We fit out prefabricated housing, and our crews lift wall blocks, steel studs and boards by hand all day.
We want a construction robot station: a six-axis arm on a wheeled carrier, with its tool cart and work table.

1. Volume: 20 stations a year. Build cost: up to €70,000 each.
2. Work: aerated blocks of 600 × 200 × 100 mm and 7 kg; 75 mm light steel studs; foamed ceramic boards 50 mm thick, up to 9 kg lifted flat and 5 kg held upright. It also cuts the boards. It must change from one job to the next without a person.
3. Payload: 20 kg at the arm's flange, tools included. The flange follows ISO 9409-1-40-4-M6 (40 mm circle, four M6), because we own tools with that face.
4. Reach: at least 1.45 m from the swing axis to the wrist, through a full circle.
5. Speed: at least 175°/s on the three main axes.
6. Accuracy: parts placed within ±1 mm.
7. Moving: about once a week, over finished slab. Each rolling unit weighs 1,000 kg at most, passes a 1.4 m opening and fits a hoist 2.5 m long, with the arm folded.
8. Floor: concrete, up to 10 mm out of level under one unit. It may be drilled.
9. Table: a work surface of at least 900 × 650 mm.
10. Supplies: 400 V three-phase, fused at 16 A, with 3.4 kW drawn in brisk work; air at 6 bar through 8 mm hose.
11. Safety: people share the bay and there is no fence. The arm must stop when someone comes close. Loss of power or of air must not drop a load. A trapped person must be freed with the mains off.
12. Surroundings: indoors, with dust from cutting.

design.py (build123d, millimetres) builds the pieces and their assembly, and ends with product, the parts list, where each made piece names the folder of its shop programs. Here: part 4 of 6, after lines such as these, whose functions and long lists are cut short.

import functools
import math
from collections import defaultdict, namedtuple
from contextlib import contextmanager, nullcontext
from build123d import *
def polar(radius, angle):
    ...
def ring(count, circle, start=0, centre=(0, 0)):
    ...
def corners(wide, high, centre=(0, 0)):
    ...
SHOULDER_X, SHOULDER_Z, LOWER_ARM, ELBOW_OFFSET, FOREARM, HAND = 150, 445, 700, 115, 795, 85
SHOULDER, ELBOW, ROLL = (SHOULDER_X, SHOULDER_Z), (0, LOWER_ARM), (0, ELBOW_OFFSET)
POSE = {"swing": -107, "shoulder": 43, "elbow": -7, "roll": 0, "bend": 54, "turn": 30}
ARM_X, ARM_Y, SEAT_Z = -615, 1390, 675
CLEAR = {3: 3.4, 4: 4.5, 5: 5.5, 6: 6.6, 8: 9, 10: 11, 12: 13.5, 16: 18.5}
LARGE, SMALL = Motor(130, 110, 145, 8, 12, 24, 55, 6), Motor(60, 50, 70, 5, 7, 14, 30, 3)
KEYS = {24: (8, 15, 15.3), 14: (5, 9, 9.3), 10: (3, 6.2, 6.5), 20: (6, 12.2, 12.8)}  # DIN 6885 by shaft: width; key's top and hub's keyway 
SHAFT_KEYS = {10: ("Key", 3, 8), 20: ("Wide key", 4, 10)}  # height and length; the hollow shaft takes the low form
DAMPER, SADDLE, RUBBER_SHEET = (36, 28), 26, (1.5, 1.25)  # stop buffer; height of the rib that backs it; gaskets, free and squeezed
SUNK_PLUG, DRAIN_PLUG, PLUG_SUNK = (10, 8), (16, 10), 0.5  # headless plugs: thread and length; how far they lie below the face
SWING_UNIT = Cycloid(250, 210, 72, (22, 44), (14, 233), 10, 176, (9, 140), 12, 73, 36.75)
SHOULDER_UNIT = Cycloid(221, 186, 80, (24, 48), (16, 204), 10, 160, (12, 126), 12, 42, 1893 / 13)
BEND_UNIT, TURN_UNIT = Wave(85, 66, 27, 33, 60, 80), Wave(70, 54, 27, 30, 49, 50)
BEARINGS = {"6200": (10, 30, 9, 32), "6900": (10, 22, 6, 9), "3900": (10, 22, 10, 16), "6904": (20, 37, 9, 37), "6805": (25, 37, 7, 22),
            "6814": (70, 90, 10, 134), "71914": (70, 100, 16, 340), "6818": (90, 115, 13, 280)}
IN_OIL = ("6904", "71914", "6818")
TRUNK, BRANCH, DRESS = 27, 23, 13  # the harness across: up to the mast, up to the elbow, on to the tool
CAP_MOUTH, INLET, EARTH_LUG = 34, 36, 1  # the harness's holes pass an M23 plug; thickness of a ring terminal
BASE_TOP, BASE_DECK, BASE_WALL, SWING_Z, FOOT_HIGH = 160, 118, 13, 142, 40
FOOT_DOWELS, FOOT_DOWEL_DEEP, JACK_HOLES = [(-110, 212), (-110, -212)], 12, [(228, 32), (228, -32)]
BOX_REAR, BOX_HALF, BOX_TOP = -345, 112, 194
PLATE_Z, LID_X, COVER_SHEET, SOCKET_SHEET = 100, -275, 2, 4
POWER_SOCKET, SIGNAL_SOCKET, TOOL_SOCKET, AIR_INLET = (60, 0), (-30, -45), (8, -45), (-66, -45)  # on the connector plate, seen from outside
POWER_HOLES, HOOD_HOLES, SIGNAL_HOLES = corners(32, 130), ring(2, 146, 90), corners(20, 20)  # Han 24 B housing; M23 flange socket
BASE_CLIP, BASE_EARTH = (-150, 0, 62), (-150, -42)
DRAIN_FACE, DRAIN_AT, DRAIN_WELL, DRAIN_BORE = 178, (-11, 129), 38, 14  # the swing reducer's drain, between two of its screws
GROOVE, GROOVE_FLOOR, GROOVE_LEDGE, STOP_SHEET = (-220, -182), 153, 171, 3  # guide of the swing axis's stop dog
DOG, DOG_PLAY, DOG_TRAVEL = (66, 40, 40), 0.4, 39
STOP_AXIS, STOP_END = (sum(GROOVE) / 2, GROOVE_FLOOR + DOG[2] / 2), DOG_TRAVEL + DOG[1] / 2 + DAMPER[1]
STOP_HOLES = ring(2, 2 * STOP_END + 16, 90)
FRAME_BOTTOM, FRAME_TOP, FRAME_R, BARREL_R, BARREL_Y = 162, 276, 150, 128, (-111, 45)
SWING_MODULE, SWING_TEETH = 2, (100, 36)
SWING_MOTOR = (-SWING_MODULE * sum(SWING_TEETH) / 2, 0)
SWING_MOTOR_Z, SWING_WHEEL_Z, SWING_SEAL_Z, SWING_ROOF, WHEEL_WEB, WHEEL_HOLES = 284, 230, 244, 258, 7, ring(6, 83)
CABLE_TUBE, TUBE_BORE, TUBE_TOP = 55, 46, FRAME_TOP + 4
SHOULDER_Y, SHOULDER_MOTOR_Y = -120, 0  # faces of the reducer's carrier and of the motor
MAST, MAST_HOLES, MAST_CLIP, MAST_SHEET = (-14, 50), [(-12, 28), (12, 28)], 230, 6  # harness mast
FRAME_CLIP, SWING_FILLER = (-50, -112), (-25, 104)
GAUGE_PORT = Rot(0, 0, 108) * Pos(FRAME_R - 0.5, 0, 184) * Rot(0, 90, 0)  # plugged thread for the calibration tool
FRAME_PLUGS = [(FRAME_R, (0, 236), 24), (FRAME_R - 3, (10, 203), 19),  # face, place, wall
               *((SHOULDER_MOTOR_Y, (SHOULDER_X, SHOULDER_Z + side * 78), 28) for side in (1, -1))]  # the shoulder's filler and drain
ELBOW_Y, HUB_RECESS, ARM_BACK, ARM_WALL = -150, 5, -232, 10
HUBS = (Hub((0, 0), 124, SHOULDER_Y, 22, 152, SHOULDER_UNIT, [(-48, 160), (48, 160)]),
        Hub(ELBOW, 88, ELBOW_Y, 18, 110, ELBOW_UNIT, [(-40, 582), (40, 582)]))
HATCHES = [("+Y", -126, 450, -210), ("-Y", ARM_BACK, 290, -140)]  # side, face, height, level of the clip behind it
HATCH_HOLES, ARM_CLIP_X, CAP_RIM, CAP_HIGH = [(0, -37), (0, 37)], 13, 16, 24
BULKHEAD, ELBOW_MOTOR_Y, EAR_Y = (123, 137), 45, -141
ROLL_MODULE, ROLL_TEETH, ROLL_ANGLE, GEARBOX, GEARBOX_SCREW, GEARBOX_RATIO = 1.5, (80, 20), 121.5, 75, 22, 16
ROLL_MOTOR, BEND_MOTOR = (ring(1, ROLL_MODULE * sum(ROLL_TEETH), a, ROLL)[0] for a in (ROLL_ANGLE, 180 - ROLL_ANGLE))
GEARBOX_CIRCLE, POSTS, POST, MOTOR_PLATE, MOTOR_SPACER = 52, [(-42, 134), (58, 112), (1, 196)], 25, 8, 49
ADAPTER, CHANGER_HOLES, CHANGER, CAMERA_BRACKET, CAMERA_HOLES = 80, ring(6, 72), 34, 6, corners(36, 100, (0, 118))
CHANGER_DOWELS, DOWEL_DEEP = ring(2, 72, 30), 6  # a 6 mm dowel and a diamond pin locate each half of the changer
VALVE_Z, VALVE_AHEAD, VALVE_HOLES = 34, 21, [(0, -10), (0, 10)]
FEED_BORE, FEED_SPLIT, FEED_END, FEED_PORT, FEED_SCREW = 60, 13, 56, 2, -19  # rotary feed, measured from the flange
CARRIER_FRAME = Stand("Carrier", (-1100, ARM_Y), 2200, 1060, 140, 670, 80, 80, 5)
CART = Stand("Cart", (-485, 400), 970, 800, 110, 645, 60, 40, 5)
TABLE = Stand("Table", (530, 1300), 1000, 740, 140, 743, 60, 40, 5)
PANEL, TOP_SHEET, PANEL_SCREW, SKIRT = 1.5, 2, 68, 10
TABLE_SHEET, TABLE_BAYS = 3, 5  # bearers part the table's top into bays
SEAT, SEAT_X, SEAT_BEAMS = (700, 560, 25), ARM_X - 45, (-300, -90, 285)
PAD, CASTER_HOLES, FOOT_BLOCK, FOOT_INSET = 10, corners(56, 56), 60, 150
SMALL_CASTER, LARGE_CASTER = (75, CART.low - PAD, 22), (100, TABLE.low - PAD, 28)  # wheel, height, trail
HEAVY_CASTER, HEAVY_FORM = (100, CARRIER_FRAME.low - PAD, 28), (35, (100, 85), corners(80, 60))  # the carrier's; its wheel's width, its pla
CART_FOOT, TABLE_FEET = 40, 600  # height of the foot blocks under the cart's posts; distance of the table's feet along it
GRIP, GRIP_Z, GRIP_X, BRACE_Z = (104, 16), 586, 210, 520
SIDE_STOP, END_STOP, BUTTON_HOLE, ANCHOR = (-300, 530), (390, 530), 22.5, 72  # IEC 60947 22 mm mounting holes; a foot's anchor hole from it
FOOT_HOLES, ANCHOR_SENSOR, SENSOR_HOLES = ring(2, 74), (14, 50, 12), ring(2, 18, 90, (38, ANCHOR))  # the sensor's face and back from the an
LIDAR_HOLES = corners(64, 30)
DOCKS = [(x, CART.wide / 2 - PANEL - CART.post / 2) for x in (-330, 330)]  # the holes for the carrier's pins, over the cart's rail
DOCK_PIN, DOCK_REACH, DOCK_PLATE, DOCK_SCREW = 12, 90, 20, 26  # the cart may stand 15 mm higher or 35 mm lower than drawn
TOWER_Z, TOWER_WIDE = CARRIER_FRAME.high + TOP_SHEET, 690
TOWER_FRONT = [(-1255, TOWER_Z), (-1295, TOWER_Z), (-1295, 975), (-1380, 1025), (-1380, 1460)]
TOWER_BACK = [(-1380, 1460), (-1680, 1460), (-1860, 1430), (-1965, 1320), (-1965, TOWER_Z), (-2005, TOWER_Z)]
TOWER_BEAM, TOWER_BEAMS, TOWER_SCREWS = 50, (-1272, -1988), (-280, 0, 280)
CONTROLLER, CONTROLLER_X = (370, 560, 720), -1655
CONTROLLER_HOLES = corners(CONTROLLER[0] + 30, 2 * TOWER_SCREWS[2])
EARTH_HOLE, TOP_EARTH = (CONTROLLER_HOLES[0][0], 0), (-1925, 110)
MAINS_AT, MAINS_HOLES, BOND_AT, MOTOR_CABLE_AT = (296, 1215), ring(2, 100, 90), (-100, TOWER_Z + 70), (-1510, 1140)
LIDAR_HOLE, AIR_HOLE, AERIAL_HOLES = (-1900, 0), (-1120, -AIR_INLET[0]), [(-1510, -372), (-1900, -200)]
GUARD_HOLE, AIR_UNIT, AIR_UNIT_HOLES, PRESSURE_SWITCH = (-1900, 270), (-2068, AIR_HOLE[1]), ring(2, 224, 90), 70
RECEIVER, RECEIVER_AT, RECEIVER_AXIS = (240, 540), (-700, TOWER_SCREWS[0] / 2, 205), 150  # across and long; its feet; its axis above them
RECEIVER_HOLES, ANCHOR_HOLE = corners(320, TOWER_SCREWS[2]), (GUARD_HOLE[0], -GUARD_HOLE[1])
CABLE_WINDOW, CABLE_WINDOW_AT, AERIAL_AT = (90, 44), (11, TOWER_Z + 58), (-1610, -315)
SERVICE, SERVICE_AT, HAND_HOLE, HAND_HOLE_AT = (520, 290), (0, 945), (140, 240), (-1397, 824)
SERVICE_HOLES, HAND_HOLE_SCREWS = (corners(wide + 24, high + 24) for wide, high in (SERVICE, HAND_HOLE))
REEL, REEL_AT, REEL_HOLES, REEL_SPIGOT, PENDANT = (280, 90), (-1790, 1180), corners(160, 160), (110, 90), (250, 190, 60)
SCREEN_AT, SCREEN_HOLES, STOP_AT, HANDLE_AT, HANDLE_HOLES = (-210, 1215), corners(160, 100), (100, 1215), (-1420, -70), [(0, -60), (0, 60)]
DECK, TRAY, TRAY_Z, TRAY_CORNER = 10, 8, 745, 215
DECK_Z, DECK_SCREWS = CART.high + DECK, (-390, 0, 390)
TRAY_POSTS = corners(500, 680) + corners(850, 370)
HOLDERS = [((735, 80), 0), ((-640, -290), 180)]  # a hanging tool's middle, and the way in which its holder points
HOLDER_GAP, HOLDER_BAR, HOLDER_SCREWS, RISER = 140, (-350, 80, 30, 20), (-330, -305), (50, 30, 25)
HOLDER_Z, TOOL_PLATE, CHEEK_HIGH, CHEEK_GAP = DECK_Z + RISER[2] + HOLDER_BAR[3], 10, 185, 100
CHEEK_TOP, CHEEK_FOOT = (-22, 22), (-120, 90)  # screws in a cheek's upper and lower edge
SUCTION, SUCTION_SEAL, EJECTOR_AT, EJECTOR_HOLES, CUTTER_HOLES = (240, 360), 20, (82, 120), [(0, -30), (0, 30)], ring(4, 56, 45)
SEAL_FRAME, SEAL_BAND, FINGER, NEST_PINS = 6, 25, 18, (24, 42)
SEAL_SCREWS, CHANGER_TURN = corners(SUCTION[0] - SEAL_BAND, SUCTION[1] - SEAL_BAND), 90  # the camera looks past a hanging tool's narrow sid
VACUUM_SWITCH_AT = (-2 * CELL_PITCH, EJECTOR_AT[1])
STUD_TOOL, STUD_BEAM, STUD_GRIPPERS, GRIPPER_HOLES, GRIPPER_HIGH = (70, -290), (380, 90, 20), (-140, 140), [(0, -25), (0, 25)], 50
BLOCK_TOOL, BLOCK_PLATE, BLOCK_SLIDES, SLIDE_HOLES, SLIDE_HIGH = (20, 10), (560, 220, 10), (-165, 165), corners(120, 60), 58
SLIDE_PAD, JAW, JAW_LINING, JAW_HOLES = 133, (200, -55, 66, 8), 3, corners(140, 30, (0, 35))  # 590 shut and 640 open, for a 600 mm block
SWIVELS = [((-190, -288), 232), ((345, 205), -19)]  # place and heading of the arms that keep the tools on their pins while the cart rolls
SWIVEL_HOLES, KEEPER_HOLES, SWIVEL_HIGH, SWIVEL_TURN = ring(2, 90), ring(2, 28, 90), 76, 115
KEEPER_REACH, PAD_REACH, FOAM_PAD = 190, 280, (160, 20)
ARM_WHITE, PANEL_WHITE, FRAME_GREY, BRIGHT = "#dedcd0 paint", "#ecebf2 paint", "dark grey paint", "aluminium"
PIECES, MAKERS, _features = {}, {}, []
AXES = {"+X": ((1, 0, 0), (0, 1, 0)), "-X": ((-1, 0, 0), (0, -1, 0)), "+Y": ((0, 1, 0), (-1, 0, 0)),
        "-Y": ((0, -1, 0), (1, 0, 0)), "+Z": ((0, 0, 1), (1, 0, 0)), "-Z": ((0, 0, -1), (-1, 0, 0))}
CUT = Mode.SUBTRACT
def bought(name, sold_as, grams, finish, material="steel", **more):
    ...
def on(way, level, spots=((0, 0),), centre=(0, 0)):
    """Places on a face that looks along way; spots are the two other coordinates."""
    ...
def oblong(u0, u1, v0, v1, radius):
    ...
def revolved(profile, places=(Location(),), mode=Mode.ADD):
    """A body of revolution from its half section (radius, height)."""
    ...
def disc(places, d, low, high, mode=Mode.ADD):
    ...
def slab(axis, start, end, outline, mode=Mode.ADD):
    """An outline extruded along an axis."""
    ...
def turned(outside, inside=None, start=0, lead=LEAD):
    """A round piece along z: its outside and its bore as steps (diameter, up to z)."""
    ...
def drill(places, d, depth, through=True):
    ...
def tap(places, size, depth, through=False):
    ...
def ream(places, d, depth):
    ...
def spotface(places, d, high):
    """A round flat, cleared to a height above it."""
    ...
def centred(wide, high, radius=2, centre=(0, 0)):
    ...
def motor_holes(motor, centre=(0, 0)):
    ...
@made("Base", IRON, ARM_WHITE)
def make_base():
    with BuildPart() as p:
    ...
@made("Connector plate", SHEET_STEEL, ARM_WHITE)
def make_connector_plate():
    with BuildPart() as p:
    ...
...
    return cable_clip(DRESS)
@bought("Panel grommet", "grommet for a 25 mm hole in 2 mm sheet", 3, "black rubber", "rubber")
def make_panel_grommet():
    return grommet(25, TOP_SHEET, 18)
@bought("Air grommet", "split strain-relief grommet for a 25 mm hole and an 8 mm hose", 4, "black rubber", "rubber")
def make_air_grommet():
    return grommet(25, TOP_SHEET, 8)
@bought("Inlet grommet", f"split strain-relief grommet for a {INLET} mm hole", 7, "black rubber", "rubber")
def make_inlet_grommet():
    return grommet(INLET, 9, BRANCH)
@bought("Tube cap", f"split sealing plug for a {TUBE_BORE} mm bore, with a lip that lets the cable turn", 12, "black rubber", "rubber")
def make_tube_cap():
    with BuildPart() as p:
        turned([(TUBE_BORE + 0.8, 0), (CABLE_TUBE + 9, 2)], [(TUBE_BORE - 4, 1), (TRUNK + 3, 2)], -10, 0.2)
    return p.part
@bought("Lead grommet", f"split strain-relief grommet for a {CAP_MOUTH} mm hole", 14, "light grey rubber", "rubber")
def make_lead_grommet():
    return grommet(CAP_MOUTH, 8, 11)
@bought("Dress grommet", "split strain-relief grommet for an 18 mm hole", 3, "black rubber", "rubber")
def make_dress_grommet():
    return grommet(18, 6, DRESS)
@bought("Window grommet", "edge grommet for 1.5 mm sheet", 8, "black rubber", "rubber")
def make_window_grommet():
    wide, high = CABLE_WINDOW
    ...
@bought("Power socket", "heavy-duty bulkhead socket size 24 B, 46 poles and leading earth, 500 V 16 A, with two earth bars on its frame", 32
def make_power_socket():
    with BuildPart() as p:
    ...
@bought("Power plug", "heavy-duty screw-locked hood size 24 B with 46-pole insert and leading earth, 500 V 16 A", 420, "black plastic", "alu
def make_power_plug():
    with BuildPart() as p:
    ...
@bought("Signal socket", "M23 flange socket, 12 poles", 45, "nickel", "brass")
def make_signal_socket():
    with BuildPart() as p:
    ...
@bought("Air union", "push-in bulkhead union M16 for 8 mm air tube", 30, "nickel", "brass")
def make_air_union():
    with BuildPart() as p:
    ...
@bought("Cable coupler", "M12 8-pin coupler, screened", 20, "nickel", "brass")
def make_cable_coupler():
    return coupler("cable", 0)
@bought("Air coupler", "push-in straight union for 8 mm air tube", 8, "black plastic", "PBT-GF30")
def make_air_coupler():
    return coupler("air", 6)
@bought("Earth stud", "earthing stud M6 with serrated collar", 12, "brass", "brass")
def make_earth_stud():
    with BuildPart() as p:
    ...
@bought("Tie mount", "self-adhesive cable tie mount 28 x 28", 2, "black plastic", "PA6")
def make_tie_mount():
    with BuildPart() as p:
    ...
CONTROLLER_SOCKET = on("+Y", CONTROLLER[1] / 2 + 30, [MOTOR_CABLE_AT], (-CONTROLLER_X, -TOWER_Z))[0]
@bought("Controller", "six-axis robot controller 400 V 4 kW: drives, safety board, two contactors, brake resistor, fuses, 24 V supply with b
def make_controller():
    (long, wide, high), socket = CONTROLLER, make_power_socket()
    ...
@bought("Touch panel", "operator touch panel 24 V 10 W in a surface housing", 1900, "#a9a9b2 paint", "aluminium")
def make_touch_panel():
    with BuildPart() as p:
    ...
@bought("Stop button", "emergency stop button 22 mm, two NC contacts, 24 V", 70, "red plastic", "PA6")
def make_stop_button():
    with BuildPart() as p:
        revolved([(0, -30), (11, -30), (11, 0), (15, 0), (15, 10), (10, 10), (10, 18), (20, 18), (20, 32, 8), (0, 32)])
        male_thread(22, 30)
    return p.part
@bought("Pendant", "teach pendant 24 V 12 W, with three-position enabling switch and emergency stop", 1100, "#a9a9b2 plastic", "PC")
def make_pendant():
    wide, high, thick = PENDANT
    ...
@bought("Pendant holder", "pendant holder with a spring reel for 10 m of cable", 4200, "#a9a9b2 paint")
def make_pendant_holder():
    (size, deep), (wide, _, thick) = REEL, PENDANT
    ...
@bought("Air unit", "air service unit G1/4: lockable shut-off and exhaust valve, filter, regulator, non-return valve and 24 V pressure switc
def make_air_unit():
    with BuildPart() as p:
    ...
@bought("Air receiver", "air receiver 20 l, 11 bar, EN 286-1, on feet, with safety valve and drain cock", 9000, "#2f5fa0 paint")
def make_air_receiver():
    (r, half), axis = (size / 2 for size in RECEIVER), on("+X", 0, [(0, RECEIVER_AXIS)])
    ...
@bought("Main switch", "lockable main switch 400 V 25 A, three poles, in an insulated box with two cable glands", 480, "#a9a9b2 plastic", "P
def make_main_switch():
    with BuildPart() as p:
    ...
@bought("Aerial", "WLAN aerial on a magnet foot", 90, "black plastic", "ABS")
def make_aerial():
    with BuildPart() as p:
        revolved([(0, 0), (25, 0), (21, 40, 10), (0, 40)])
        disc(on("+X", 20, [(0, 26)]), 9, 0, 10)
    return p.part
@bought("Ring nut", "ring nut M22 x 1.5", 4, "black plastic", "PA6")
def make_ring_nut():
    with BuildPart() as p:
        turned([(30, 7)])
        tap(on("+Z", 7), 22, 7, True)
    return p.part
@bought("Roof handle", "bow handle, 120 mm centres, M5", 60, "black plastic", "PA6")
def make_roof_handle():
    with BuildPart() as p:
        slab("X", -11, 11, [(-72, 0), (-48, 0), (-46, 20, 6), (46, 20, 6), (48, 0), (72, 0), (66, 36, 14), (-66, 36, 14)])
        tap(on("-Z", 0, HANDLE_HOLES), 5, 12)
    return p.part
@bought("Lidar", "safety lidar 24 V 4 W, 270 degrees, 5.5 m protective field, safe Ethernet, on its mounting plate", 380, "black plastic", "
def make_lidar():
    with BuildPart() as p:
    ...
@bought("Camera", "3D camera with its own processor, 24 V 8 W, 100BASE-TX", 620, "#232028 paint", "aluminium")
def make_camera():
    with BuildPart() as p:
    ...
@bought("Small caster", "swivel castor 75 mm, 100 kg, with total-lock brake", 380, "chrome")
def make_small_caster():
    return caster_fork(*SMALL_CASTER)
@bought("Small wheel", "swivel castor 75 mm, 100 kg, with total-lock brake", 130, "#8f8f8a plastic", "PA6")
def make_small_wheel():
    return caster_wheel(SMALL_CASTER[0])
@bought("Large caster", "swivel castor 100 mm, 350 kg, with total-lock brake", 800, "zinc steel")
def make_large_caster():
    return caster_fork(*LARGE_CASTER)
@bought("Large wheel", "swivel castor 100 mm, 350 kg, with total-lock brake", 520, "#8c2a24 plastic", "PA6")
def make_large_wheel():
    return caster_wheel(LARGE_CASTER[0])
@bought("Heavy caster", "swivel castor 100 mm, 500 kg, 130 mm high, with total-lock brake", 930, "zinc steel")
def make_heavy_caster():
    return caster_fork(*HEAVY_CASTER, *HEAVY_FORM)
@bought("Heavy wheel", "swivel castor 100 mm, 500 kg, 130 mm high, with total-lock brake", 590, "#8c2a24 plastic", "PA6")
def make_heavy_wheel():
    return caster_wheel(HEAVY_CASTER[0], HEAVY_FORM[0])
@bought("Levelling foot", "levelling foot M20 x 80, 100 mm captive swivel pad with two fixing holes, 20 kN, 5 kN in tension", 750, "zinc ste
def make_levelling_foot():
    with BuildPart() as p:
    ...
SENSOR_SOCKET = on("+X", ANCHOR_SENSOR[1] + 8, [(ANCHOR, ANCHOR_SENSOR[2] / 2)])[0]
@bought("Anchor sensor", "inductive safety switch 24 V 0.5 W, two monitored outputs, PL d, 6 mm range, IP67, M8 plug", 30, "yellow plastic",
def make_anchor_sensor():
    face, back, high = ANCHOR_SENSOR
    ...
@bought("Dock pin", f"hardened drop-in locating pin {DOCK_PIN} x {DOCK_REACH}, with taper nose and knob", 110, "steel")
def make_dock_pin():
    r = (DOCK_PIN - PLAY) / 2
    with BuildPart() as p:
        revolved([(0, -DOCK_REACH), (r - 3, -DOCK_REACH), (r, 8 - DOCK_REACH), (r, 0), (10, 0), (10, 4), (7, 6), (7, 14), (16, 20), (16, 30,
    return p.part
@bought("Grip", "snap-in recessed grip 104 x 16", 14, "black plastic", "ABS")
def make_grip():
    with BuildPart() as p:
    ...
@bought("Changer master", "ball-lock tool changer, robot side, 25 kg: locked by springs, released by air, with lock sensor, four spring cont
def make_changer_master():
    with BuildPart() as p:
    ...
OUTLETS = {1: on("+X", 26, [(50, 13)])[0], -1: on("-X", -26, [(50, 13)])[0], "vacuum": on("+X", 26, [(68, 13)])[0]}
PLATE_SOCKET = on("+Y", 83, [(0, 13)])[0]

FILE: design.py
@bought("Changer plate", "tool changer, tool side, 25 kg: two air couplings with three self-sealing outlets, four contacts with an M8 socket", 360, "#6d6f66 paint", "aluminium")
def make_changer_plate():
    with BuildPart() as p:
        turned([(88, 22)], [(42, 16), (36.2, 22)], lead=1)
        slab("Z", 6, 22, oblong(-20, 20, 38, 77, 3))
        disc([*OUTLETS.values(), PLATE_SOCKET], 11, -7, 0)
        disc(on("+Z", 12, CHANGER_HOLES), 11, 0, 12, CUT)
        drill(on("+Z", 12, CHANGER_HOLES), CLEAR[6], 12)
        ream(on("-Z", 0, CHANGER_DOWELS), 6, DOWEL_DEEP + 1)
    return p.part


ROTARY_FEED = "rotary feed, 60 mm bore: slip ring for 4 x 2 A 24 V and 100BASE-TX, and one air passage, with valve sub-base"
FEED_PORTS = dict(zip(("cable", "air"), on("+X", 49, [(-10, FEED_PORT), (10, FEED_PORT)])))


@bought("Feed stator", ROTARY_FEED, 190, BRIGHT, "aluminium")
def make_feed_stator():
    with BuildPart() as p:
        slab("Z", FEED_SCREW - 4, -9, oblong(-7, 7, 35.5, 41, 1))
        turned([(75, -9), (88, FEED_SPLIT - 0.1)], [(TURN_UNIT.outside, FEED_SPLIT - 0.1)], FEED_SCREW - 4)
        disc(FEED_PORTS.values(), 14, -10, 0)
        tap(on("+Y", 41, [(0, FEED_SCREW)]), 4, 6, True)
    return p.part


@bought("Feed rotor", ROTARY_FEED, 330, BRIGHT, "aluminium")
def make_feed_rotor():
    with BuildPart() as p:
        turned([(TURN_UNIT.outside - 0.1, FEED_SPLIT), (88, FEED_END)], [(FEED_BORE, FEED_END)], -9)
        spotface(on("+Y", 41, [(0, VALVE_Z)]), 42, 3)
        tap(on("+Y", 41, VALVE_HOLES, (0, VALVE_Z)), 4, 7)
        tap(on("-Y", -44, [(0, VALVE_Z)]), 4, 14, True)
    return p.part


VALVE_PORTS = {name: on(way, 19 * AXES[way][0][0], [(VALVE_AHEAD, z)])[0]
               for name, way, z in (("camera", "+X", 46), ("vacuum", "+X", 30), ("tool", "+X", 15), ("sensor", "-X", 44), ("lock", "-X", 15))}


@bought("Changer valve", "three spring-return 3/2 solenoid valves 24 V 1 W, 500 l/min, two normally closed and one normally open, with Ethernet I/O and switch", 200, "#3f7fc0 plastic", "PA6")
def make_changer_valve():
    with BuildPart() as p:
        slab("Z", 0, 10, centred(24, 34, 6))
        slab("Z", 6, 56, centred(36, 36, 8, (0, VALVE_AHEAD)))
        fillet(p.faces().sort_by(Axis.Z)[-1].edges(), 4)
        disc(VALVE_PORTS.values(), 9, -2, 0)
        disc(on("+Z", 10, VALVE_HOLES), 8, 0, 50, CUT)
        drill(on("+Z", 10, VALVE_HOLES), CLEAR[4], 10)
    return p.part


EJECTOR_PORTS = dict(zip(("supply", "blow-off"), on("+Z", 32, [(0, 0), (0, -18)])))


@bought("Ejector", "vacuum ejector with face seal, silencer, vacuum non-return valve and blow-off port, 60 l/min at 5 bar", 160, BRIGHT, "aluminium")
def make_ejector():
    with BuildPart() as p:
        slab("Z", 0, 20, centred(26, 74, 3))
        disc(EJECTOR_PORTS.values(), 13, -12, 0)
        disc(on("+Z", 0), 4, 0, 32, CUT)
        drill(on("+Z", 20, EJECTOR_HOLES), CLEAR[4], 20)
    return p.part


SWITCH_SOCKET = on("+Z", 42)[0]


@bought("Vacuum switch", "electronic vacuum switch 24 V, set to -45 kPa, M5 port with seal, M8 plug", 18, "nickel", "brass")
def make_vacuum_switch():
    with BuildPart() as p:
        turned([(5, 0), (14, 34), (8, SWITCH_SOCKET.position.Z)], [(2, 4), (0, SWITCH_SOCKET.position.Z)], -8, 0.3)
        slab("Z", 1, 7, ring(6, 17))
        male_thread(5, 8)
    return p.part


SPINDLE_PORT, GRIPPER_PORT, CLAMP_PORTS = on("+Y", 42, [(0, 110)])[0], on("+Y", 62, [(0, 24)])[0], {1: on("+Y", 61, [(-45, 29)])[0], -1: on("-Y", -61, [(-45, 29)])[0]}


@bought("Cutting spindle", "air spindle 250 W, 20000 rpm, 330 l/min at 5 bar, with collet and 8 mm diamond cutter", 2600, "stainless steel")
def make_cutting_spindle():
    with BuildPart() as p:
        turned([(8, -44), (24, -24), (34, 0), (72, 130), (56, 150)], start=-100, lead=1)
        disc([SPINDLE_PORT], 14, -8, 0)
        tap(on("-Z", 0, CUTTER_HOLES), 5, 12)
    return p.part


@bought("Stud gripper", "single-acting parallel gripper, 32 mm bore, jaws 70 to 92 mm for a 75 mm stud, closed by its spring with 150 N and opened by air", 640, "#3a3033 paint", "aluminium")
def make_stud_gripper():
    half = [(35, FINGER), (35, 0), (47, 0), (47, FINGER), (58, FINGER), (58, 30), (42, GRIPPER_HIGH)]
    with BuildPart() as p:
        slab("X", -22, 22, half + [(-y, z) for y, z in half[::-1]])
        disc([GRIPPER_PORT], 8, -5, 0)
        tap(on("+Z", GRIPPER_HIGH, GRIPPER_HOLES), 6, 12)
        drill(on("-Z", FINGER), 8.3, 15)
    return p.part


@bought("Block clamp", "single-acting guided cylinder 40 x 25, drawn in by its spring with 320 N and opened by air", 2300, "#2f3034 paint", "aluminium")
def make_block_clamp():
    with BuildPart() as p:
        slab("X", -75, 75, centred(112, SLIDE_HIGH, 4, (0, SLIDE_HIGH / 2)))
        disc(on("+X", 75, [(y, SLIDE_HIGH / 2) for y in (-38, 0, 38)]), 16, 0, SLIDE_PAD - 91)
        slab("X", SLIDE_PAD - 16, SLIDE_PAD, centred(200, SLIDE_HIGH + 8, 6, (0, SLIDE_HIGH / 2 + 6)))
        disc(CLAMP_PORTS.values(), 10, -6, 0)
        tap(on("+X", SLIDE_PAD, JAW_HOLES), 6, 11)
        tap(on("+Z", SLIDE_HIGH, SLIDE_HOLES), 6, 12)
        drill(on("-Z", 0), 8.3, 15)
    return p.part


FRICTION_SWIVEL = "friction swivel on a block, 5 Nm, with end stops"


@bought("Swivel", FRICTION_SWIVEL, 900, "#b5b7b4 paint", "aluminium")
def make_swivel():
    with BuildPart() as p:
        slab("Z", 0, SWIVEL_HIGH - 10, centred(116, 54, 4))
        disc(on("+Z", 12, SWIVEL_HOLES), 12, 0, SWIVEL_HIGH, CUT)
        drill(on("+Z", 12, SWIVEL_HOLES), CLEAR[6], 12)
        revolved([(0, 30), (20, 30), (20, 38), (10.03, 38), (10.03, SWIVEL_HIGH), (0, SWIVEL_HIGH)], mode=CUT)
        slab("Z", 30, 38, [polar(r, 180 + k * (165 - SWIVEL_TURN)) for r, k in ((16.5, 1), (16.5, 0), (16.5, -1), (24, -1), (24, 0), (24, 1))])
    return p.part


@bought("Swivel shaft", FRICTION_SWIVEL, 160, "steel")
def make_swivel_shaft():
    with BuildPart() as p:
        turned([(28, 38), (20, SWIVEL_HIGH - 10), (40, SWIVEL_HIGH)], start=30)
        slab("Z", 31, 37, [(0, 0), polar(19.5, -15), polar(19.5, 15)])
        tap(on("+Z", SWIVEL_HIGH, KEEPER_HOLES), 5, 9)
    return p.part


# ---------------------------------------------------------------- Places of the copies, and the order of assembly

PLACES, BODIES, JOINS, ORDER, CLIPS = defaultdict(list), defaultdict(list, station=[]), [], [], {}
_steps = [ORDER]
OVER, KEY_UP = Rot(180, 0, 0), Rot(0, 0, 90)

BASE = Pos(ARM_X, ARM_Y, SEAT_Z)
FRAME = BASE * Rot(0, 0, POSE["swing"])
LOWER = FRAME * Pos(SHOULDER_X, 0, SHOULDER_Z) * Rot(0, POSE["shoulder"], 0)
UPPER = LOWER * Pos(0, 0, LOWER_ARM) * Rot(0, POSE["elbow"], 0)
TUBE = UPPER * Pos(0, 0, ELBOW_OFFSET) * Rot(POSE["roll"], 0, 0)
WRIST = TUBE * Pos(FOREARM, 0, 0)
TILT = WRIST * Rot(0, POSE["bend"], 0)
FLANGE = TILT * on("+X", HAND)[0] * Rot(0, 0, POSE["turn"])
REAR_PLATE, LID = BASE * on("-X", BOX_REAR - RUBBER_SHEET[1], [(0, PLATE_Z)])[0], BASE * Pos(LID_X, 0, BOX_TOP + RUBBER_SHEET[1])
TOWER, CONTROL = Pos(0, ARM_Y, 0), Pos(CONTROLLER_X, ARM_Y, TOWER_Z)
MOTORS = {"swing": FRAME * on("-Z", SWING_MOTOR_Z, [SWING_MOTOR])[0],
          "shoulder": FRAME * on("-Y", SHOULDER_MOTOR_Y, [SHOULDER])[0] * Rot(0, 0, 180),
          "elbow": UPPER * on("-Y", ELBOW_MOTOR_Y)[0],
          "roll": UPPER * on("+X", BULKHEAD[0] - GEARBOX, [ROLL_MOTOR])[0],
          "bend": UPPER * on("+X", BULKHEAD[0] - POST - MOTOR_PLATE, [BEND_MOTOR])[0],
          "turn": UPPER * on("+X", BULKHEAD[0] - POST - MOTOR_PLATE - MOTOR_SPACER, [ROLL])[0]}


def at(frame, way, level, spot=(0, 0)):
    return frame * on(way, level, [spot])[0]


def where(frame, *spot):
    return [round(v, 3) for v in (frame * Pos(*spot)).position]


def toward(frame, *way):
    return [round(v, 6) for v in (frame * Pos(*(way or (0, 0, 1)))).position - frame.position]


def copy(name, place, body):
    PLACES[name].append(place)
    BODIES[body].append(f"{name}-{len(PLACES[name])}")
    return BODIES[body][-1]


def step(copies, place, travel, **more):
    """The copies come in along the place's z: from above with a positive travel, from below with a negative one."""
    way = {"from": toward(place, 0, 0, math.copysign(1, travel)), "travel": abs(travel)} if travel and any("put" in s for s in _steps[-1]) else {}
    _steps[-1].append({"put": copies, **way, **more})
    return copies


def put(name, place, body, travel=0, by=None, **joins):
    new = step([copy(name, place, body)], by or place, travel)[0]
    JOINS.extend([new, other, kind] for kind, others in joins.items() for other in ([others] if isinstance(others, str) else others))
    return new


def unit(place, travel, *parts):
    return step([copy(*part) for part in parts], place, travel)


@contextmanager
def group(name, place, travel, **more):
    _steps.append([])
    yield
    steps = _steps.pop()
    _steps[-1].append({"group": name, "steps": steps})
    step(["@" + name], place, travel, **more)


def several(name, place, level, spots, body, travel):
    return step([copy(name, place * Pos(u, v, level), body) for u, v in spots], place, travel)

def screws(size, long, frame, way, level, spots, body, centre=(0, 0), button=False, **more):
    name = f"{'Button screw' if button else 'Screw'} M{size}x{long}"
    PIECES[name] = {"bought": f"{'ISO7380' if button else 'ISO4762'} M{size}x{long}"}
    places = [frame * place for place in on(way, level, spots, centre)]
    return step([copy(name, place, body) for place in places], places[0], 0 if more else long + 2, **more)


def dowels(d, long, frame, way, level, spots, body, host):
    PIECES[f"Dowel {d}x{long}"] = {"bought": f"ISO2338 {d}x{long}"}
    places = [frame * place for place in on(way, level, spots)]
    JOINS.extend([pin, host, "press"] for pin in step([copy(f"Dowel {d}x{long}", place, body) for place in places], places[0], long + 2))


def locating_pins(d, long, frame, level, spots, body, host):
    """A round dowel sets the place, and a diamond pin, with its lands across the line between the two, the angle."""
    (u0, v0), (u1, v1) = spots
    dowels(d, long, frame, "+Z", level, spots[:1], body, host)
    put(f"Diamond pin {d}x{long}", frame * Pos(u1, v1, level) * Rot(0, 0, math.degrees(math.atan2(v1 - v0, u1 - u0))), body, long + 2, press=host)


def bearing(code, place, travel, housing, outer_body, inner_body):
    """Presses the outer ring into its housing, if it has one, and gives the inner ring."""
    inside, outside, wide, grams = BEARINGS[code]
    for which, share in (("inner", 0.3), ("outer", 0.7)):
        own = {"bought": f"{'open' if code in IN_OIL else 'sealed'} ball bearing {code}, {inside} x {outside} x {wide}", "grams": round(grams * share), "material": "bearing steel 100Cr6", "finish": "steel"}
        PIECES[f"Bearing {code} {which}"] = {"bought": f"BEARING {code}"} if code in ("6200", "6805", "6900") else own
    outer, inner = unit(place, travel, (f"Bearing {code} outer", place, outer_body), (f"Bearing {code} inner", place, inner_body))
    if housing:
        JOINS.append([outer, housing, "press"])
    return inner


def set_screw(place, shaft, level, body, travel=28):
    put("Set screw", at(place, "+X", KEYS[shaft][1] + SET_SCREW, (0, level)), body, travel)


def key_in(host, place, shaft, level, body):
    name, high, _ = SHAFT_KEYS[shaft]
    put(name, at(place, "+X", KEYS[shaft][1] - high, (0, level)), body, 6, press=host)


def hub_on(name, place, body, travel, shaft, level, host=None):
    """A gear, pulley or wave generator on a key, with its set screw on that key; a motor's shaft comes with its key."""
    if host:
        key_in(host, place, shaft, level, body)
    put(name, place, body, travel)
    set_screw(place, shaft, level, body)


def earth_nut(face, **way):
    """Clamps the ring terminal that lies on an earth stud."""
    for name, level in (("Lock washer", EARTH_LUG), ("Earth nut", EARTH_LUG + 0.7)):
        step([copy(name, face * Pos(0, 0, level), "station")], face, 0 if way else 14, **way)


def stop_button(place):
    put("Stop button", place, "station", 40)
    put("Ring nut", at(place, "-Z", -PANEL), "station", 40)


def clip(label, bundle, frame, spot, normal, side, body):
    place = frame * Plane(spot, AXES[side][0], AXES[normal][0]).location
    holder = put({TRUNK: "Trunk clip", BRANCH: "Branch clip", DRESS: "Dress clip"}[bundle], place, body, 20)
    screws(6, 10, place, "+Z", 2.5, [(0, 0)], body)
    CLIPS[label] = {"by": holder, "at": where(place, clip_reach(bundle), 0, bundle / 2 + 2), "along": toward(place, 0, 1, 0)}


def tie(label, bundle, place, bridge):
    CLIPS[label] = {"tie": bridge, "at": where(place, 0, 0, 6 + bundle / 2), "along": toward(place, 1, 0, 0)}


def gland(label, place, body, wall, **more):
    CLIPS[label] = {"by": put(f"{label.title()} grommet", place, body, 20, snap=wall), "at": where(place, 0, 0, -2), "along": toward(place), **more}


def weld_frame(s):
    """Two side frames joined by four beams; gives posts, and rails and beams together."""
    middle, x, y = Pos(*s.centre), rail_line(s, s.long), rail_line(s, s.wide)
    upright = Rot(0, 90, 0) * Pos(0, 0, -s.post / 2)
    posts = step([copy(f"{s.name} post", middle * Pos(*spot, (s.low + s.high) / 2) * Rot(0, 0, 90 * k) * upright, "station") for k, spot in enumerate(post_spots(s))], middle, 0)
    rails = {}
    for level, z in (("low", s.low), ("high", s.high - s.rail)):
        for side, ends in ((1, posts[:2]), (-1, posts[2:])):
            rails[level, "y", side] = put(f"{s.name} rail", middle * Pos(0, side * y, z), "station", 100 if level == "high" else -100, weld=ends)
        for side, ends in ((1, posts[::3]), (-1, posts[1:3])):
            rails[level, "x", side] = put(f"{s.name} beam", middle * Pos(side * x, 0, z) * Rot(0, 0, 90), "station", 100 if level == "high" else -100, weld=ends)
    return posts, rails


def pad_under(s, x, y, host, heading=0, name="Caster pad"):
    place = Pos(*s.centre) * Pos(x, y, s.low - PAD) * Rot(0, 0, heading)
    put(name, place, "station", -30, weld=host)
    return place * OVER


WHEELS = []


def fit_casters(kind, sizes, places, holes=CASTER_HOLES):
    wheel, high, trail = sizes
    for place in places:
        axle = at(place, "+Y", 0, (trail, high - wheel / 2))
        WHEELS.append((axle, unit(place, 40, (f"{kind} caster", place, "station"), (f"{kind} wheel", axle, f"wheel {len(WHEELS) + 1}"))))
        screws(8, 12, place, "+Z", 4, holes, "station")


def fit_feet(s, block, high, spots, hosts):
    """Levelling feet that stand on the bare slab, each in a block welded under the frame"""
    middle = Pos(*s.centre)
    for spot, host in zip(spots, hosts):
        put(block, middle * Pos(*spot, s.low - high), "station", -30, weld=host)
    for k, spot in enumerate(spots, 1):
        with group(f"{s.name.lower()} foot {k}", middle, -90):
            put("Levelling foot", middle * Pos(*spot), "station")
            put("Lock nut", middle * Pos(*spot, s.low - high - 18), "station", 100)


def fit_panels(s, grips=((), ()), stops=(None, None)):
    middle = Pos(*s.centre)
    for kind, size, depth, axis, slots, stop in (("end", s.wide, s.long, "X", grips[1], stops[1]), ("side", s.long, s.wide, "Y", grips[0], stops[0])):
        for sign in (1, -1):
            way = "+-"[sign < 0] + axis
            place = at(middle, way, sign * (depth / 2 - PANEL))
            with group(f"panel {way}", place, 40) if stop else nullcontext():
                sheet_copy = put(f"{s.name} {kind}", place, "station", 30)
                if stop:
                    stop_button(place * Pos(*stop, PANEL))
            screws(5, 10, place, "+Z", PANEL, panel_screws(s, size), "station", button=True)
            for x in slots:
                put("Grip", place * Pos(x, GRIP_Z, PANEL), "station", 25, snap=sheet_copy)


LIDARS = []
EARTHS = {"frame": CONTROL * Pos(*EARTH_HOLE, 11), "top": TOWER * Pos(*TOP_EARTH, TOWER_Z),
          "enclosure": at(TOWER, "+X", TOWER_BACK[-2][0], BOND_AT), "base": at(BASE, "-Z", BASE_CLIP[2] - 8, BASE_EARTH)}


def build_carrier():
    s = CARRIER_FRAME
    middle, x, y, across = Pos(*s.centre), rail_line(s, s.long), rail_line(s, s.wide), Rot(0, 0, 90)
    with group("carrier", middle, 0):
        posts, rails = weld_frame(s)
        upper = [rails["high", "y", side] for side in (1, -1)]
        for side in (1, -1):
            for offset in SEAT_BEAMS[::2]:
                place = Pos(SEAT_X + offset, ARM_Y + side * y, (s.low + s.high) / 2) * Rot(0, 90, 0) * Pos(0, 0, -s.rail / 2)
                put("Carrier strut", place, "station", side * 100, by=on("+Y", 0)[0], weld=[rails[level, "y", side] for level in ("low", "high")])
        beams = [put("Carrier beam", Pos(SEAT_X + offset, ARM_Y, SEAT_Z - SEAT[2] - s.rail) * across, "station", 120, weld=upper) for offset in SEAT_BEAMS]
        bearers = [put("Enclosure beam", Pos(beam_x, ARM_Y, s.high - TOWER_BEAM) * across, "station", 60, weld=upper)
                   for beam_x in (*TOWER_BEAMS, *(CONTROLLER_X + u for u, _ in CONTROLLER_HOLES[:2]))]
        for u, _ in RECEIVER_HOLES[:2]:
            put("Enclosure beam", Pos(RECEIVER_AT[0] + u, ARM_Y, RECEIVER_AT[2] - TOWER_BEAM) * across, "station", -80, weld=[rails["low", "y", side] for side in (1, -1)])
        seat = put("Arm seat", Pos(SEAT_X, ARM_Y, SEAT_Z - SEAT[2]), "station", 40, weld=beams)
        locating_pins(8, 20, BASE, -FOOT_DOWEL_DEEP, FOOT_DOWELS, "station", seat)
        feet = corners(2 * x - 2 * FOOT_INSET, 2 * y)
        for u, v in feet:
            put("Foot block", middle * Pos(u, v, s.low - FOOT_BLOCK), "station", -30, weld=rails["low", "y", math.copysign(1, v)])
        casters = [pad_under(s, u, v, rails["low", "y", math.copysign(1, v)], name="Heavy caster pad") for u, v in corners(2 * x - 2 * FOOT_INSET - 400, 2 * y - 20)]
        # Two lidars turn their blind quarters to the carrier from opposite corners; the third sees between the casters and feet of cart and table
        LIDARS.extend(pad_under(s, *seat, "Lidar pad") for seat in ((x, y, posts[0], 0), (-x, -y, posts[2], 180), (x, 0, rails["low", "x", 1], 270)))
        fit_casters("Heavy", HEAVY_CASTER, casters, HEAVY_FORM[2])
        for k, spot in enumerate(feet, 1):
            floor = middle * Pos(*spot) * Rot(0, 0, 180 * (spot[1] < 0))
            with group(f"foot {k}", middle, -90):
                put("Anchor plate", floor, "station")
                put("Levelling foot", floor * Pos(0, 0, PAD), "station", 20)
                screws(8, 16, floor, "+Z", PAD + 8, FOOT_HOLES, "station")
                put("Anchor sensor", floor * Pos(0, 0, PAD), "station", 20)
                screws(4, 20, floor, "+Z", PAD + ANCHOR_SENSOR[2], SENSOR_HOLES, "station")
                put("Lock nut", middle * Pos(*spot, s.low - FOOT_BLOCK - 18), "station", 100)
            place = at(floor, "-Y", -s.rail / 2, (SENSOR_SOCKET.position.X + 14, s.low + s.rail / 2)) * across
            tie(f"foot {k}", 5, place, put("Tie mount", place, "station", 20, glue=rails["low", "y", math.copysign(1, spot[1])]))
        for place in LIDARS:
            put("Lidar", place, "station", 30)
            screws(5, 12, place, "+Z", 4, LIDAR_HOLES, "station")
        under_seat = [[0, 0, 30], [1100, 0, 0]]
        step([copy("Air receiver", TOWER * Pos(*RECEIVER_AT), "station")], TOWER, 0, path=under_seat)
        screws(6, 12, TOWER * Pos(*RECEIVER_AT), "+Z", 4, RECEIVER_HOLES, "station", path=under_seat)
        with group("top sheet", middle, 30):
            top = put("Carrier top", middle * Pos(0, 0, s.high), "station")
            put("Sheet earth stud", TOWER * Pos(*TOP_EARTH, s.high), "station", -20, press=top)
            JOINS.extend([nut, top, "press"] for nut in several("Clinch nut", at(TOWER, "-Z", s.high, AIR_UNIT), 0, AIR_UNIT_HOLES, "station", 10))
        gland("air", TOWER * Pos(*AIR_HOLE, TOWER_Z), "station", top)
        for spot in (LIDAR_HOLE, GUARD_HOLE, ANCHOR_HOLE, *AERIAL_HOLES):
            put("Panel grommet", TOWER * Pos(*spot, TOWER_Z), "station", 20, snap=top)
        for k, (offset, beam) in enumerate(zip(SEAT_BEAMS, beams), 1):
            place = at(TOWER, "-Z", SEAT_Z - SEAT[2] - s.rail, (SEAT_X + offset, 0))
            tie(f"beam {k}", 10, place, put("Tie mount", place, "station", 20, glue=beam))
        for k, beam, beam_x, level in ((1, bearers[0], TOWER_BEAMS[0], s.high - TOWER_BEAM), (2, beams[2], SEAT_X + SEAT_BEAMS[2], SEAT_Z - SEAT[2] - s.rail)):
            for label, hole, bundle in (("guard", GUARD_HOLE, 6), ("anchors", ANCHOR_HOLE, 9)):
                place = at(TOWER, "-Z", level, (beam_x, hole[1]))
                tie(f"{label} {k}", bundle, place, put("Tie mount", place, "station", 20, glue=beam))
        screws(5, 10, middle, "+Z", TOWER_Z, top_screws(s), "station", button=True)
        several("Dock plate", Pos(*CART.centre), TOWER_Z, DOCKS, "station", 20)
        screws(6, 30, middle, "+Z", TOWER_Z + DOCK_PLATE, dock_screws(), "station")
        put("Air unit", TOWER * Pos(*AIR_UNIT, TOWER_Z), "station", 20)
        screws(5, 10, TOWER, "+Z", TOWER_Z + 3, AIR_UNIT_HOLES, "station", AIR_UNIT, True)
    put("Controller", CONTROL, "station", 60)
    screws(6, 12, CONTROL, "+Z", 3, CONTROLLER_HOLES, "station")
    put("Earth stud", CONTROL * Pos(*EARTH_HOLE, 3), "station", 20)
    earth_nut(EARTHS["frame"])
    earth_nut(EARTHS["top"])
    fit_panels(s, stops=(SIDE_STOP, END_STOP))


BASE_SOCKET, SIDE_SOCKET = REAR_PLATE * Pos(*POWER_SOCKET, SOCKET_SHEET), CONTROL * CONTROLLER_SOCKET


def fit_hood(socket):
    put("Power plug", socket, "station", 50)
    screws(6, 20, socket, "+Z", 28, HOOD_HOLES, "station")


HOLDER = at(TOWER, "+Y", TOWER_WIDE / 2 + PANEL, REEL_AT)


def build_enclosure():
    back, roof, hand_hole = TOWER_BACK[-2][0], TOWER_BACK[0][1], at(TOWER, "+Y", TOWER_WIDE / 2 + PANEL, HAND_HOLE_AT)
    with group("enclosure", TOWER, 800):
        side = put("Enclosure side", at(TOWER, "-Y", -TOWER_WIDE / 2), "station")
        shell = [put(name, TOWER, "station", 50, by=on("+Y", 0)[0], weld=side) for name in ("Enclosure front", "Enclosure back")]
        JOINS.append([*shell, "weld"])
        side = put("Enclosure cable side", at(TOWER, "-Y", TOWER_WIDE / 2 + PANEL), "station", -50, weld=shell)
        JOINS.extend([nut, side, "press"] for nut in several("Clinch nut", at(hand_hole, "-Z", -PANEL), 0, HAND_HOLE_SCREWS, "station", 10))
        put("Pendant holder", HOLDER, "station", 30)
        screws(5, 12, HOLDER, "-Z", -PANEL, REEL_HOLES, "station", button=True)
        put("Window grommet", at(TOWER, "+X", TOWER_FRONT[1][0] + PANEL, CABLE_WINDOW_AT), "station", 20, snap=shell[0])
        put("Sheet earth stud", at(TOWER, "+X", back - PANEL, BOND_AT), "station", -20, press=shell[1])
        JOINS.extend([nut, shell[1], "press"] for nut in several("Clinch nut", at(TOWER, "+X", back, SERVICE_AT), 0, SERVICE_HOLES, "station", 10))
        put("Touch panel", at(TOWER, "-X", back - PANEL, SCREEN_AT), "station", 30)
        screws(5, 10, TOWER, "+X", back, SCREEN_HOLES, "station", SCREEN_AT, True)
        stop_button(at(TOWER, "-X", back - PANEL, STOP_AT))
        put("Main switch", at(TOWER, "-X", back - PANEL, MAINS_AT), "station", 30)
        screws(5, 12, TOWER, "+X", back, MAINS_HOLES, "station", MAINS_AT, True, path=[[60, 0, 0], [0, 0, -700]])
        put("Roof handle", at(TOWER, "+Z", roof + PANEL, HANDLE_AT), "station", 30)
        screws(5, 12, TOWER, "-Z", roof, HANDLE_HOLES, "station", HANDLE_AT, True)
    screws(6, 12, TOWER, "+Z", TOWER_Z + PANEL, [(x, y) for x in TOWER_BEAMS for y in TOWER_SCREWS], "station")
    earth_nut(EARTHS["enclosure"], path=[[25, 0, 0], [0, 0, SERVICE_AT[1] - BOND_AT[1]], [-350, 0, 0]])
    fit_hood(SIDE_SOCKET)
    put("Pendant", HOLDER * Pos(0, 3 - REEL[0] / 2, REEL[1] + 1), "station", 110, by=TOWER, rests="Pendant holder-1")
    put("Side cover", hand_hole, "station", 30)
    screws(5, 10, hand_hole, "+Z", PANEL, HAND_HOLE_SCREWS, "station", button=True)
    put("Aerial", at(TOWER, "+Z", roof + PANEL, AERIAL_AT), "station", 20, magnet=shell[1])
    put("Service cover", at(TOWER, "-X", back - PANEL, SERVICE_AT), "station", 30)
    screws(5, 10, TOWER, "-X", back - 2 * PANEL, SERVICE_HOLES, "station", SERVICE_AT, True)


def fit_changer_plate(place, host):
    locating_pins(6, 2 * DOWEL_DEEP, place, -DOWEL_DEEP, CHANGER_DOWELS, "station", host)
    put("Changer plate", place, "station", 30)
    screws(6, 20, place, "+Z", 12, CHANGER_HOLES, "station")


def hanging_tool(name, place, shoe, bars):
    """Two cheeks between the hanger plate and the tool's shoe; the robot lifts it off the holder's pins and draws it out."""
    foot = place * Pos(0, 0, -CHEEK_HIGH - TOOL_PLATE)
    with group(name, place, 0, path=[[0, 0, 18], toward(place, 200, 0, 0)]):
        hanger = put("Hanger plate", place, "station", rests=bars)
        for side in (1, -1):
            put("Tool cheek", at(place, "+X", side * CHEEK_GAP / 2 - TOOL_PLATE / 2, (0, -CHEEK_HIGH)), "station", -30, by=place)
        screws(5, 20, place, "+Z", TOOL_PLATE, cheek_screws(CHEEK_TOP), "station")
        with group(name + " shoe", place, -200):
            put(shoe, foot, "station")
            if shoe == "Suction plate":
                put("Ejector", foot * Pos(*EJECTOR_AT, TOOL_PLATE), "station", 30)
                screws(4, 25, foot, "+Z", TOOL_PLATE + 20, EJECTOR_HOLES, "station", EJECTOR_AT)
                put("Vacuum switch", foot * Pos(*VACUUM_SWITCH_AT, TOOL_PLATE), "station", 20)
            else:
                put("Cutting spindle", foot * Pos(0, 0, TOOL_PLATE), "station", 110)
                screws(5, 20, foot, "-Z", 0, CUTTER_HOLES, "station")
        sealed = shoe == "Suction plate"
        if sealed:
            several("Sealing washer", foot, -1, cheek_screws(CHEEK_FOOT), "station", -10)
        screws(5, 20, foot, "-Z", -1 if sealed else 0, cheek_screws(CHEEK_FOOT), "station")
        if sealed:
            frame = put("Seal frame", foot * Pos(0, 0, -SEAL_FRAME), "station", -30)
            screws(4, 16, foot, "+Z", TOOL_PLATE, SEAL_SCREWS, "station")
            put("Suction seal", foot * Pos(0, 0, -SEAL_FRAME - SUCTION_SEAL), "station", -30, glue=frame)
        fit_changer_plate(place * Pos(0, 0, TOOL_PLATE) * Rot(0, 0, CHANGER_TURN), hanger)
    return hanger


SWIVEL_PLACES = [Pos(*CART.centre) * Pos(*spot, TRAY_Z) * Rot(0, 0, heading) for spot, heading in SWIVELS]


def build_cart():
    s = CART
    middle, x, y = Pos(*s.centre), rail_line(s, s.long) - 10, rail_line(s, s.wide) - 10
    with group("cart", on("-Y", 0)[0], 400):
        posts, rails = weld_frame(s)
        for side, ends in ((1, posts[::3]), (-1, posts[1:3])):
            strut = at(middle, "+-"[side < 0] + "Y", side * (rail_line(s, s.wide) + s.rail / 2), (0, (s.low + s.high) / 2))
            put("Cart strut", strut * Rot(0, 0, 90), "station", 20, weld=[rails[level, "y", side] for level in ("low", "high")])
            put("Cart brace", at(middle, "+-"[side < 0] + "X", side * (rail_line(s, s.long) + s.rail / 2), (0, BRACE_Z)), "station", 20, weld=ends)
        pads = [pad_under(s, u, v, rails["low", "y", math.copysign(1, v)], -90) for u, v in corners(480, 2 * y)]
        pads += [pad_under(s, u, v, rails["low", "x", math.copysign(1, u)], -90) for u, v in corners(2 * x, 380)]
        fit_feet(s, "Cart foot block", CART_FOOT, post_spots(s), posts)
        fit_casters("Small", SMALL_CASTER, pads)
        fit_panels(s, ((-GRIP_X, GRIP_X), (0,)))
        with group("deck", middle, 40):
            put("Deck", middle * Pos(0, 0, s.high), "station")
            several("Tray post", middle, DECK_Z, TRAY_POSTS, "station", 20)
            screws(6, 20, middle, "-Z", s.high, TRAY_POSTS, "station")
        screws(5, 16, middle, "+Z", DECK_Z, top_screws(s), "station", button=True)
        holders = []
        for spot, heading in HOLDERS:
            place, lines = middle * Pos(*spot) * Rot(0, 0, heading), (-HOLDER_GAP / 2, HOLDER_GAP / 2)
            several("Holder riser", place, DECK_Z, [(sum(HOLDER_SCREWS) / 2, v) for v in lines], "station", 20)
            bars = several("Holder bar", place, DECK_Z + RISER[2], [(sum(HOLDER_BAR[:2]) / 2, v) for v in lines], "station", 20)
            several("Washer M8", place, HOLDER_Z, holder_screws(), "station", 10)
            screws(8, 55, place, "+Z", HOLDER_Z + 1.6, holder_screws(), "station")
            for bar, v in zip(bars, lines):
                put("Nest pin", place * Pos(0, v, HOLDER_Z - 8), "station", 12, press=bar)
            holders.append((place * Pos(0, 0, HOLDER_Z), bars))
        tray = put("Tool tray", middle * Pos(0, 0, TRAY_Z - TRAY), "station", 30)
        screws(6, 20, middle, "+Z", TRAY_Z, TRAY_POSTS, "station", button=True)
        for spot in nest_pins():
            put("Long nest pin" if spot[1] == STUD_TOOL[1] else "Nest pin", middle * Pos(*spot, TRAY_Z - TRAY), "station", 12, press=tray)
        for (place, bars), name, shoe in zip(holders, ("suction tool", "cutting tool"), ("Suction plate", "Spindle shoe")):
            hanging_tool(name, place, shoe, bars)
        for name, spot, back, thick, actuator, high, offsets, holes in (("stud tool", STUD_TOOL, "Stud beam", STUD_BEAM[2], "Stud gripper", GRIPPER_HIGH, STUD_GRIPPERS, GRIPPER_HOLES),
                                                                   ("block tool", BLOCK_TOOL, "Block plate", BLOCK_PLATE[2], "Block clamp", SLIDE_HIGH, BLOCK_SLIDES, SLIDE_HOLES)):
            place = middle * Pos(*spot, TRAY_Z)
            with group(name, place, 70):
                host = put(back, place * Pos(0, 0, high), "station")
                for u in offsets:
                    seat = place * Pos(u, 0) * Rot(0, 0, 180 * (u == BLOCK_SLIDES[0]))
                    put(actuator, seat, "station", -30, rests=tray)
                    screws(6, thick + 10, place, "+Z", high + thick, holes, "station", (u, 0), True)
                    if actuator == "Block clamp":
                        jaw = put("Clamp jaw", at(seat, "+X", SLIDE_PAD), "station", 20)
                        put("Jaw lining", at(seat, "+X", SLIDE_PAD - JAW_LINING), "station", -20, glue=jaw)
                        screws(6, 16, seat, "+X", SLIDE_PAD + JAW[3], JAW_HOLES, "station", button=True)
                fit_changer_plate(place * Pos(0, 0, high + thick), host)
        for place, body, rise in zip(SWIVEL_PLACES, ("keeper arm", "pad arm"), (0, FOAM_PAD[1])):
            unit(place, 30, ("Swivel", place, "station"), ("Swivel shaft", place, body))
            screws(6, 20, place, "+Z", 12, SWIVEL_HOLES, "station")
            if rise:
                put("Pad riser", place * Pos(0, 0, SWIVEL_HIGH), body, 30)
            arm = put(body.capitalize(), place * Pos(0, 0, SWIVEL_HIGH + rise), body, 30)
            screws(5, 35 if rise else 16, place, "+Z", SWIVEL_HIGH + rise + TRAY, KEEPER_HOLES, body)
        put("Foam pad", place * Pos(PAD_REACH, 0, SWIVEL_HIGH), body, -10, glue=arm)
    for k, (u, v) in enumerate(DOCKS, 1):
        pin, = step([copy("Dock pin", middle * Pos(u, v, TOWER_Z + DOCK_PLATE), "station")], middle, 0, path=[[0, 0, 190], [4 * u, 0, 0]])
        JOINS.append([pin, f"Dock plate-{k}", "rests"])


def build_table():
    s = TABLE
    middle = Pos(*s.centre)
    with group("table", on("+X", 0)[0], 400):
        posts, rails = weld_frame(s)
        for k in range(1, TABLE_BAYS):
            place = middle * Pos(rail_line(s, s.long) * (2 * k / TABLE_BAYS - 1), 0, s.high - s.rail) * Rot(0, 0, 90)
            put("Table bearer", place, "station", 60, weld=[rails["high", "y", side] for side in (1, -1)])
        spots = corners(2 * rail_line(s, s.long) - 18, 2 * rail_line(s, s.wide) - 18)
        pads = [pad_under(s, *spot, post, -90) for spot, post in zip(spots, posts)]
        feet = corners(TABLE_FEET, 2 * rail_line(s, s.wide) - 18)
        fit_feet(s, "Foot block", FOOT_BLOCK, feet, [rails["low", "y", math.copysign(1, v)] for _, v in feet])
        fit_casters("Large", LARGE_CASTER, pads)
        fit_panels(s)
        put("Table top", middle * Pos(0, 0, s.high), "station", 30)
        screws(5, 10, middle, "+Z", s.high + TABLE_SHEET, top_screws(s), "station", button=True)


def fit_large_motor(axis, kind, body, travel, phase=0):
    place, rotor = MOTORS[axis], f"{axis} rotor"
    shaft = place * Rot(0, 0, phase)
    with group(f"{axis} motor", place, -travel):
        unit(place, 0, (f"{kind} motor", place, body), (f"{kind} rotor", shaft, rotor))
        put("Motor seal", place * Pos(0, 0, 3), body, 60)
        if axis == "swing":
            put("Swing pinion", shaft * Pos(0, 0, LARGE.reach + 1) * OVER, rotor, -60)
            put("Pinion washer", shaft * Pos(0, 0, LARGE.reach + 1), rotor, 10)
            screws(8, 20, shaft, "+Z", LARGE.reach + 5, [(0, 0)], rotor)
        else:
            long = SHOULDER_INPUT if axis == "shoulder" else ELBOW_INPUT
            put(f"{axis.title()} reducer input", shaft * Pos(0, 0, LARGE.shoulder), rotor, 60)
            screws(8, long - 33, shaft, "+Z", LARGE.shoulder + long, [(0, 0)], rotor)
    screws(LARGE.screw, 25, place, "-Z", -LARGE.flange, motor_holes(LARGE), body)


def build_swing_stop():
    for way, level in (("-Y", STOP_END), ("+Y", -STOP_END)):
        place = at(BASE, way, level, STOP_AXIS)
        step([copy("Damper", place, "station")], place, 0, path=[toward(place, 0, 0, 14), [0, 0, 50]])
    put("Stop dog", BASE * Pos(GROOVE[0] + DOG_PLAY + DOG[0] / 2, 0, GROOVE_FLOOR), "stop dog", 50)
    put("Stop cover", BASE * Pos(STOP_AXIS[0], 0, BOX_TOP), "station", 20)
    screws(5, 10, BASE, "+Z", BOX_TOP + STOP_SHEET, STOP_HOLES, "station", (STOP_AXIS[0], 0), True)


def build_base_and_frame():
    base = put("Base", BASE, "station")
    tube = put("Cable tube", BASE * Pos(0, 0, SWING_Z), "station", 40, press=base)
    clip("base", TRUNK, BASE, (BASE_CLIP[0], clip_reach(TRUNK), BASE_CLIP[2]), "-Z", "-Y", "station")
    put("Earth stud", at(BASE, "-Z", BASE_CLIP[2], BASE_EARTH), "station", 20)
    put("Drain plug", at(BASE, "+Y", DRAIN_FACE - PLUG_SUNK, DRAIN_AT), "station", 30)
    build_swing_stop()
    with group("turning frame", FRAME, 150):
        frame = put("Turning frame", FRAME, "frame")
        put("Swing seal", at(FRAME, "-Z", SWING_SEAL_Z + 8), "frame", 120, press=frame)
        with group("swing reducer", FRAME, -100):
            seat = Pos(0, 0, SWING_Z)
            unit(FRAME, 0, ("Swing reducer case", FRAME * seat, "frame"), ("Swing reducer carrier", BASE * seat, "station"), ("Swing reducer input", FRAME * seat, "swing wheel"))
            wheel = put("Swing wheel", FRAME * Pos(0, 0, SWING_WHEEL_Z), "swing wheel", 20)
            screws(6, 16, FRAME, "+Z", SWING_WHEEL_Z + WHEEL_WEB, WHEEL_HOLES, "swing wheel")
            JOINS.append([bearing("6818", FRAME * Pos(0, 0, SWING_SEAL_Z), 20, wheel, "swing wheel", "frame"), frame, "press"])
        screws(SWING_UNIT.case_screw, 35, FRAME, "-Z", SWING_Z + SWING_UNIT.flange[0], ring(*SWING_UNIT.case_holes), "frame")
    screws(SWING_UNIT.carrier_screw, 40, BASE, "-Z", BASE_DECK, ring(*SWING_UNIT.carrier_holes), "station")
    put("Tube cap", BASE * Pos(0, 0, TUBE_TOP), "station", 20, press=tube)
    put("Oil plug", at(FRAME, "+Z", FRAME_TOP + 2, SWING_FILLER), "frame", 20)
    for level, spot, _ in FRAME_PLUGS:
        put("Oil plug", at(FRAME, "+Y", level, spot), "frame", 60)
    put("Sunk plug", FRAME * GAUGE_PORT * Pos(0, 0, -PLUG_SUNK), "frame", 15)
    fit_large_motor("swing", "Main", "frame", 320, 180 / SWING_TEETH[1])
    mast = FRAME * Pos(*MAST, FRAME_TOP + 2) * Rot(0, 0, 90)
    with group("mast", mast, 20):
        put("Harness mast", mast, "frame")
        clip("mast", TRUNK, mast, (0, clip_reach(TRUNK), MAST_CLIP), "-X", "-Y", "frame")
    screws(6, 12, FRAME, "+Z", FRAME_TOP + 2 + MAST_SHEET, MAST_HOLES, "frame", MAST)
    clip("frame", BRANCH, FRAME, (FRAME_CLIP[0] - clip_reach(BRANCH), FRAME_CLIP[1], FRAME_TOP + 2), "+Z", "+X", "frame")


def build_shoulder():
    case = at(FRAME, "+Y", SHOULDER_Y, SHOULDER)
    unit(case, -90, ("Shoulder reducer case", case, "frame"), ("Shoulder reducer carrier", at(LOWER, "+Y", SHOULDER_Y), "lower arm"))
    screws(SHOULDER_UNIT.case_screw, 40, FRAME, "-Y", SHOULDER_Y + SHOULDER_UNIT.flange[0], ring(*SHOULDER_UNIT.case_holes), "frame", SHOULDER)
    fit_large_motor("shoulder", "Main", "frame", 170)
    with group("lower arm", case, -80):
        put("Lower arm", LOWER, "lower arm")
        for hub in HUBS:
            put("Oil plug", at(LOWER, "-Y", hub.face - hub.wall, hub.centre), "lower arm", 100)
            several("Damper", at(LOWER, "+Y", hub.face + HUB_RECESS), 0, hub.dampers, "lower arm", 45)
        for (way, _, z, level), label in zip(HATCHES, ("arm high", "arm low")):
            clip(label, BRANCH, LOWER, (ARM_CLIP_X, level, z), way, "-X", "lower arm")
    hub_screws(HUBS[0], 40)


def hub_screws(hub, long):
    return screws(hub.unit.carrier_screw, long, LOWER, "-Y", hub.face - hub.wall, ring(*hub.unit.carrier_holes, 90), "lower arm", hub.centre)
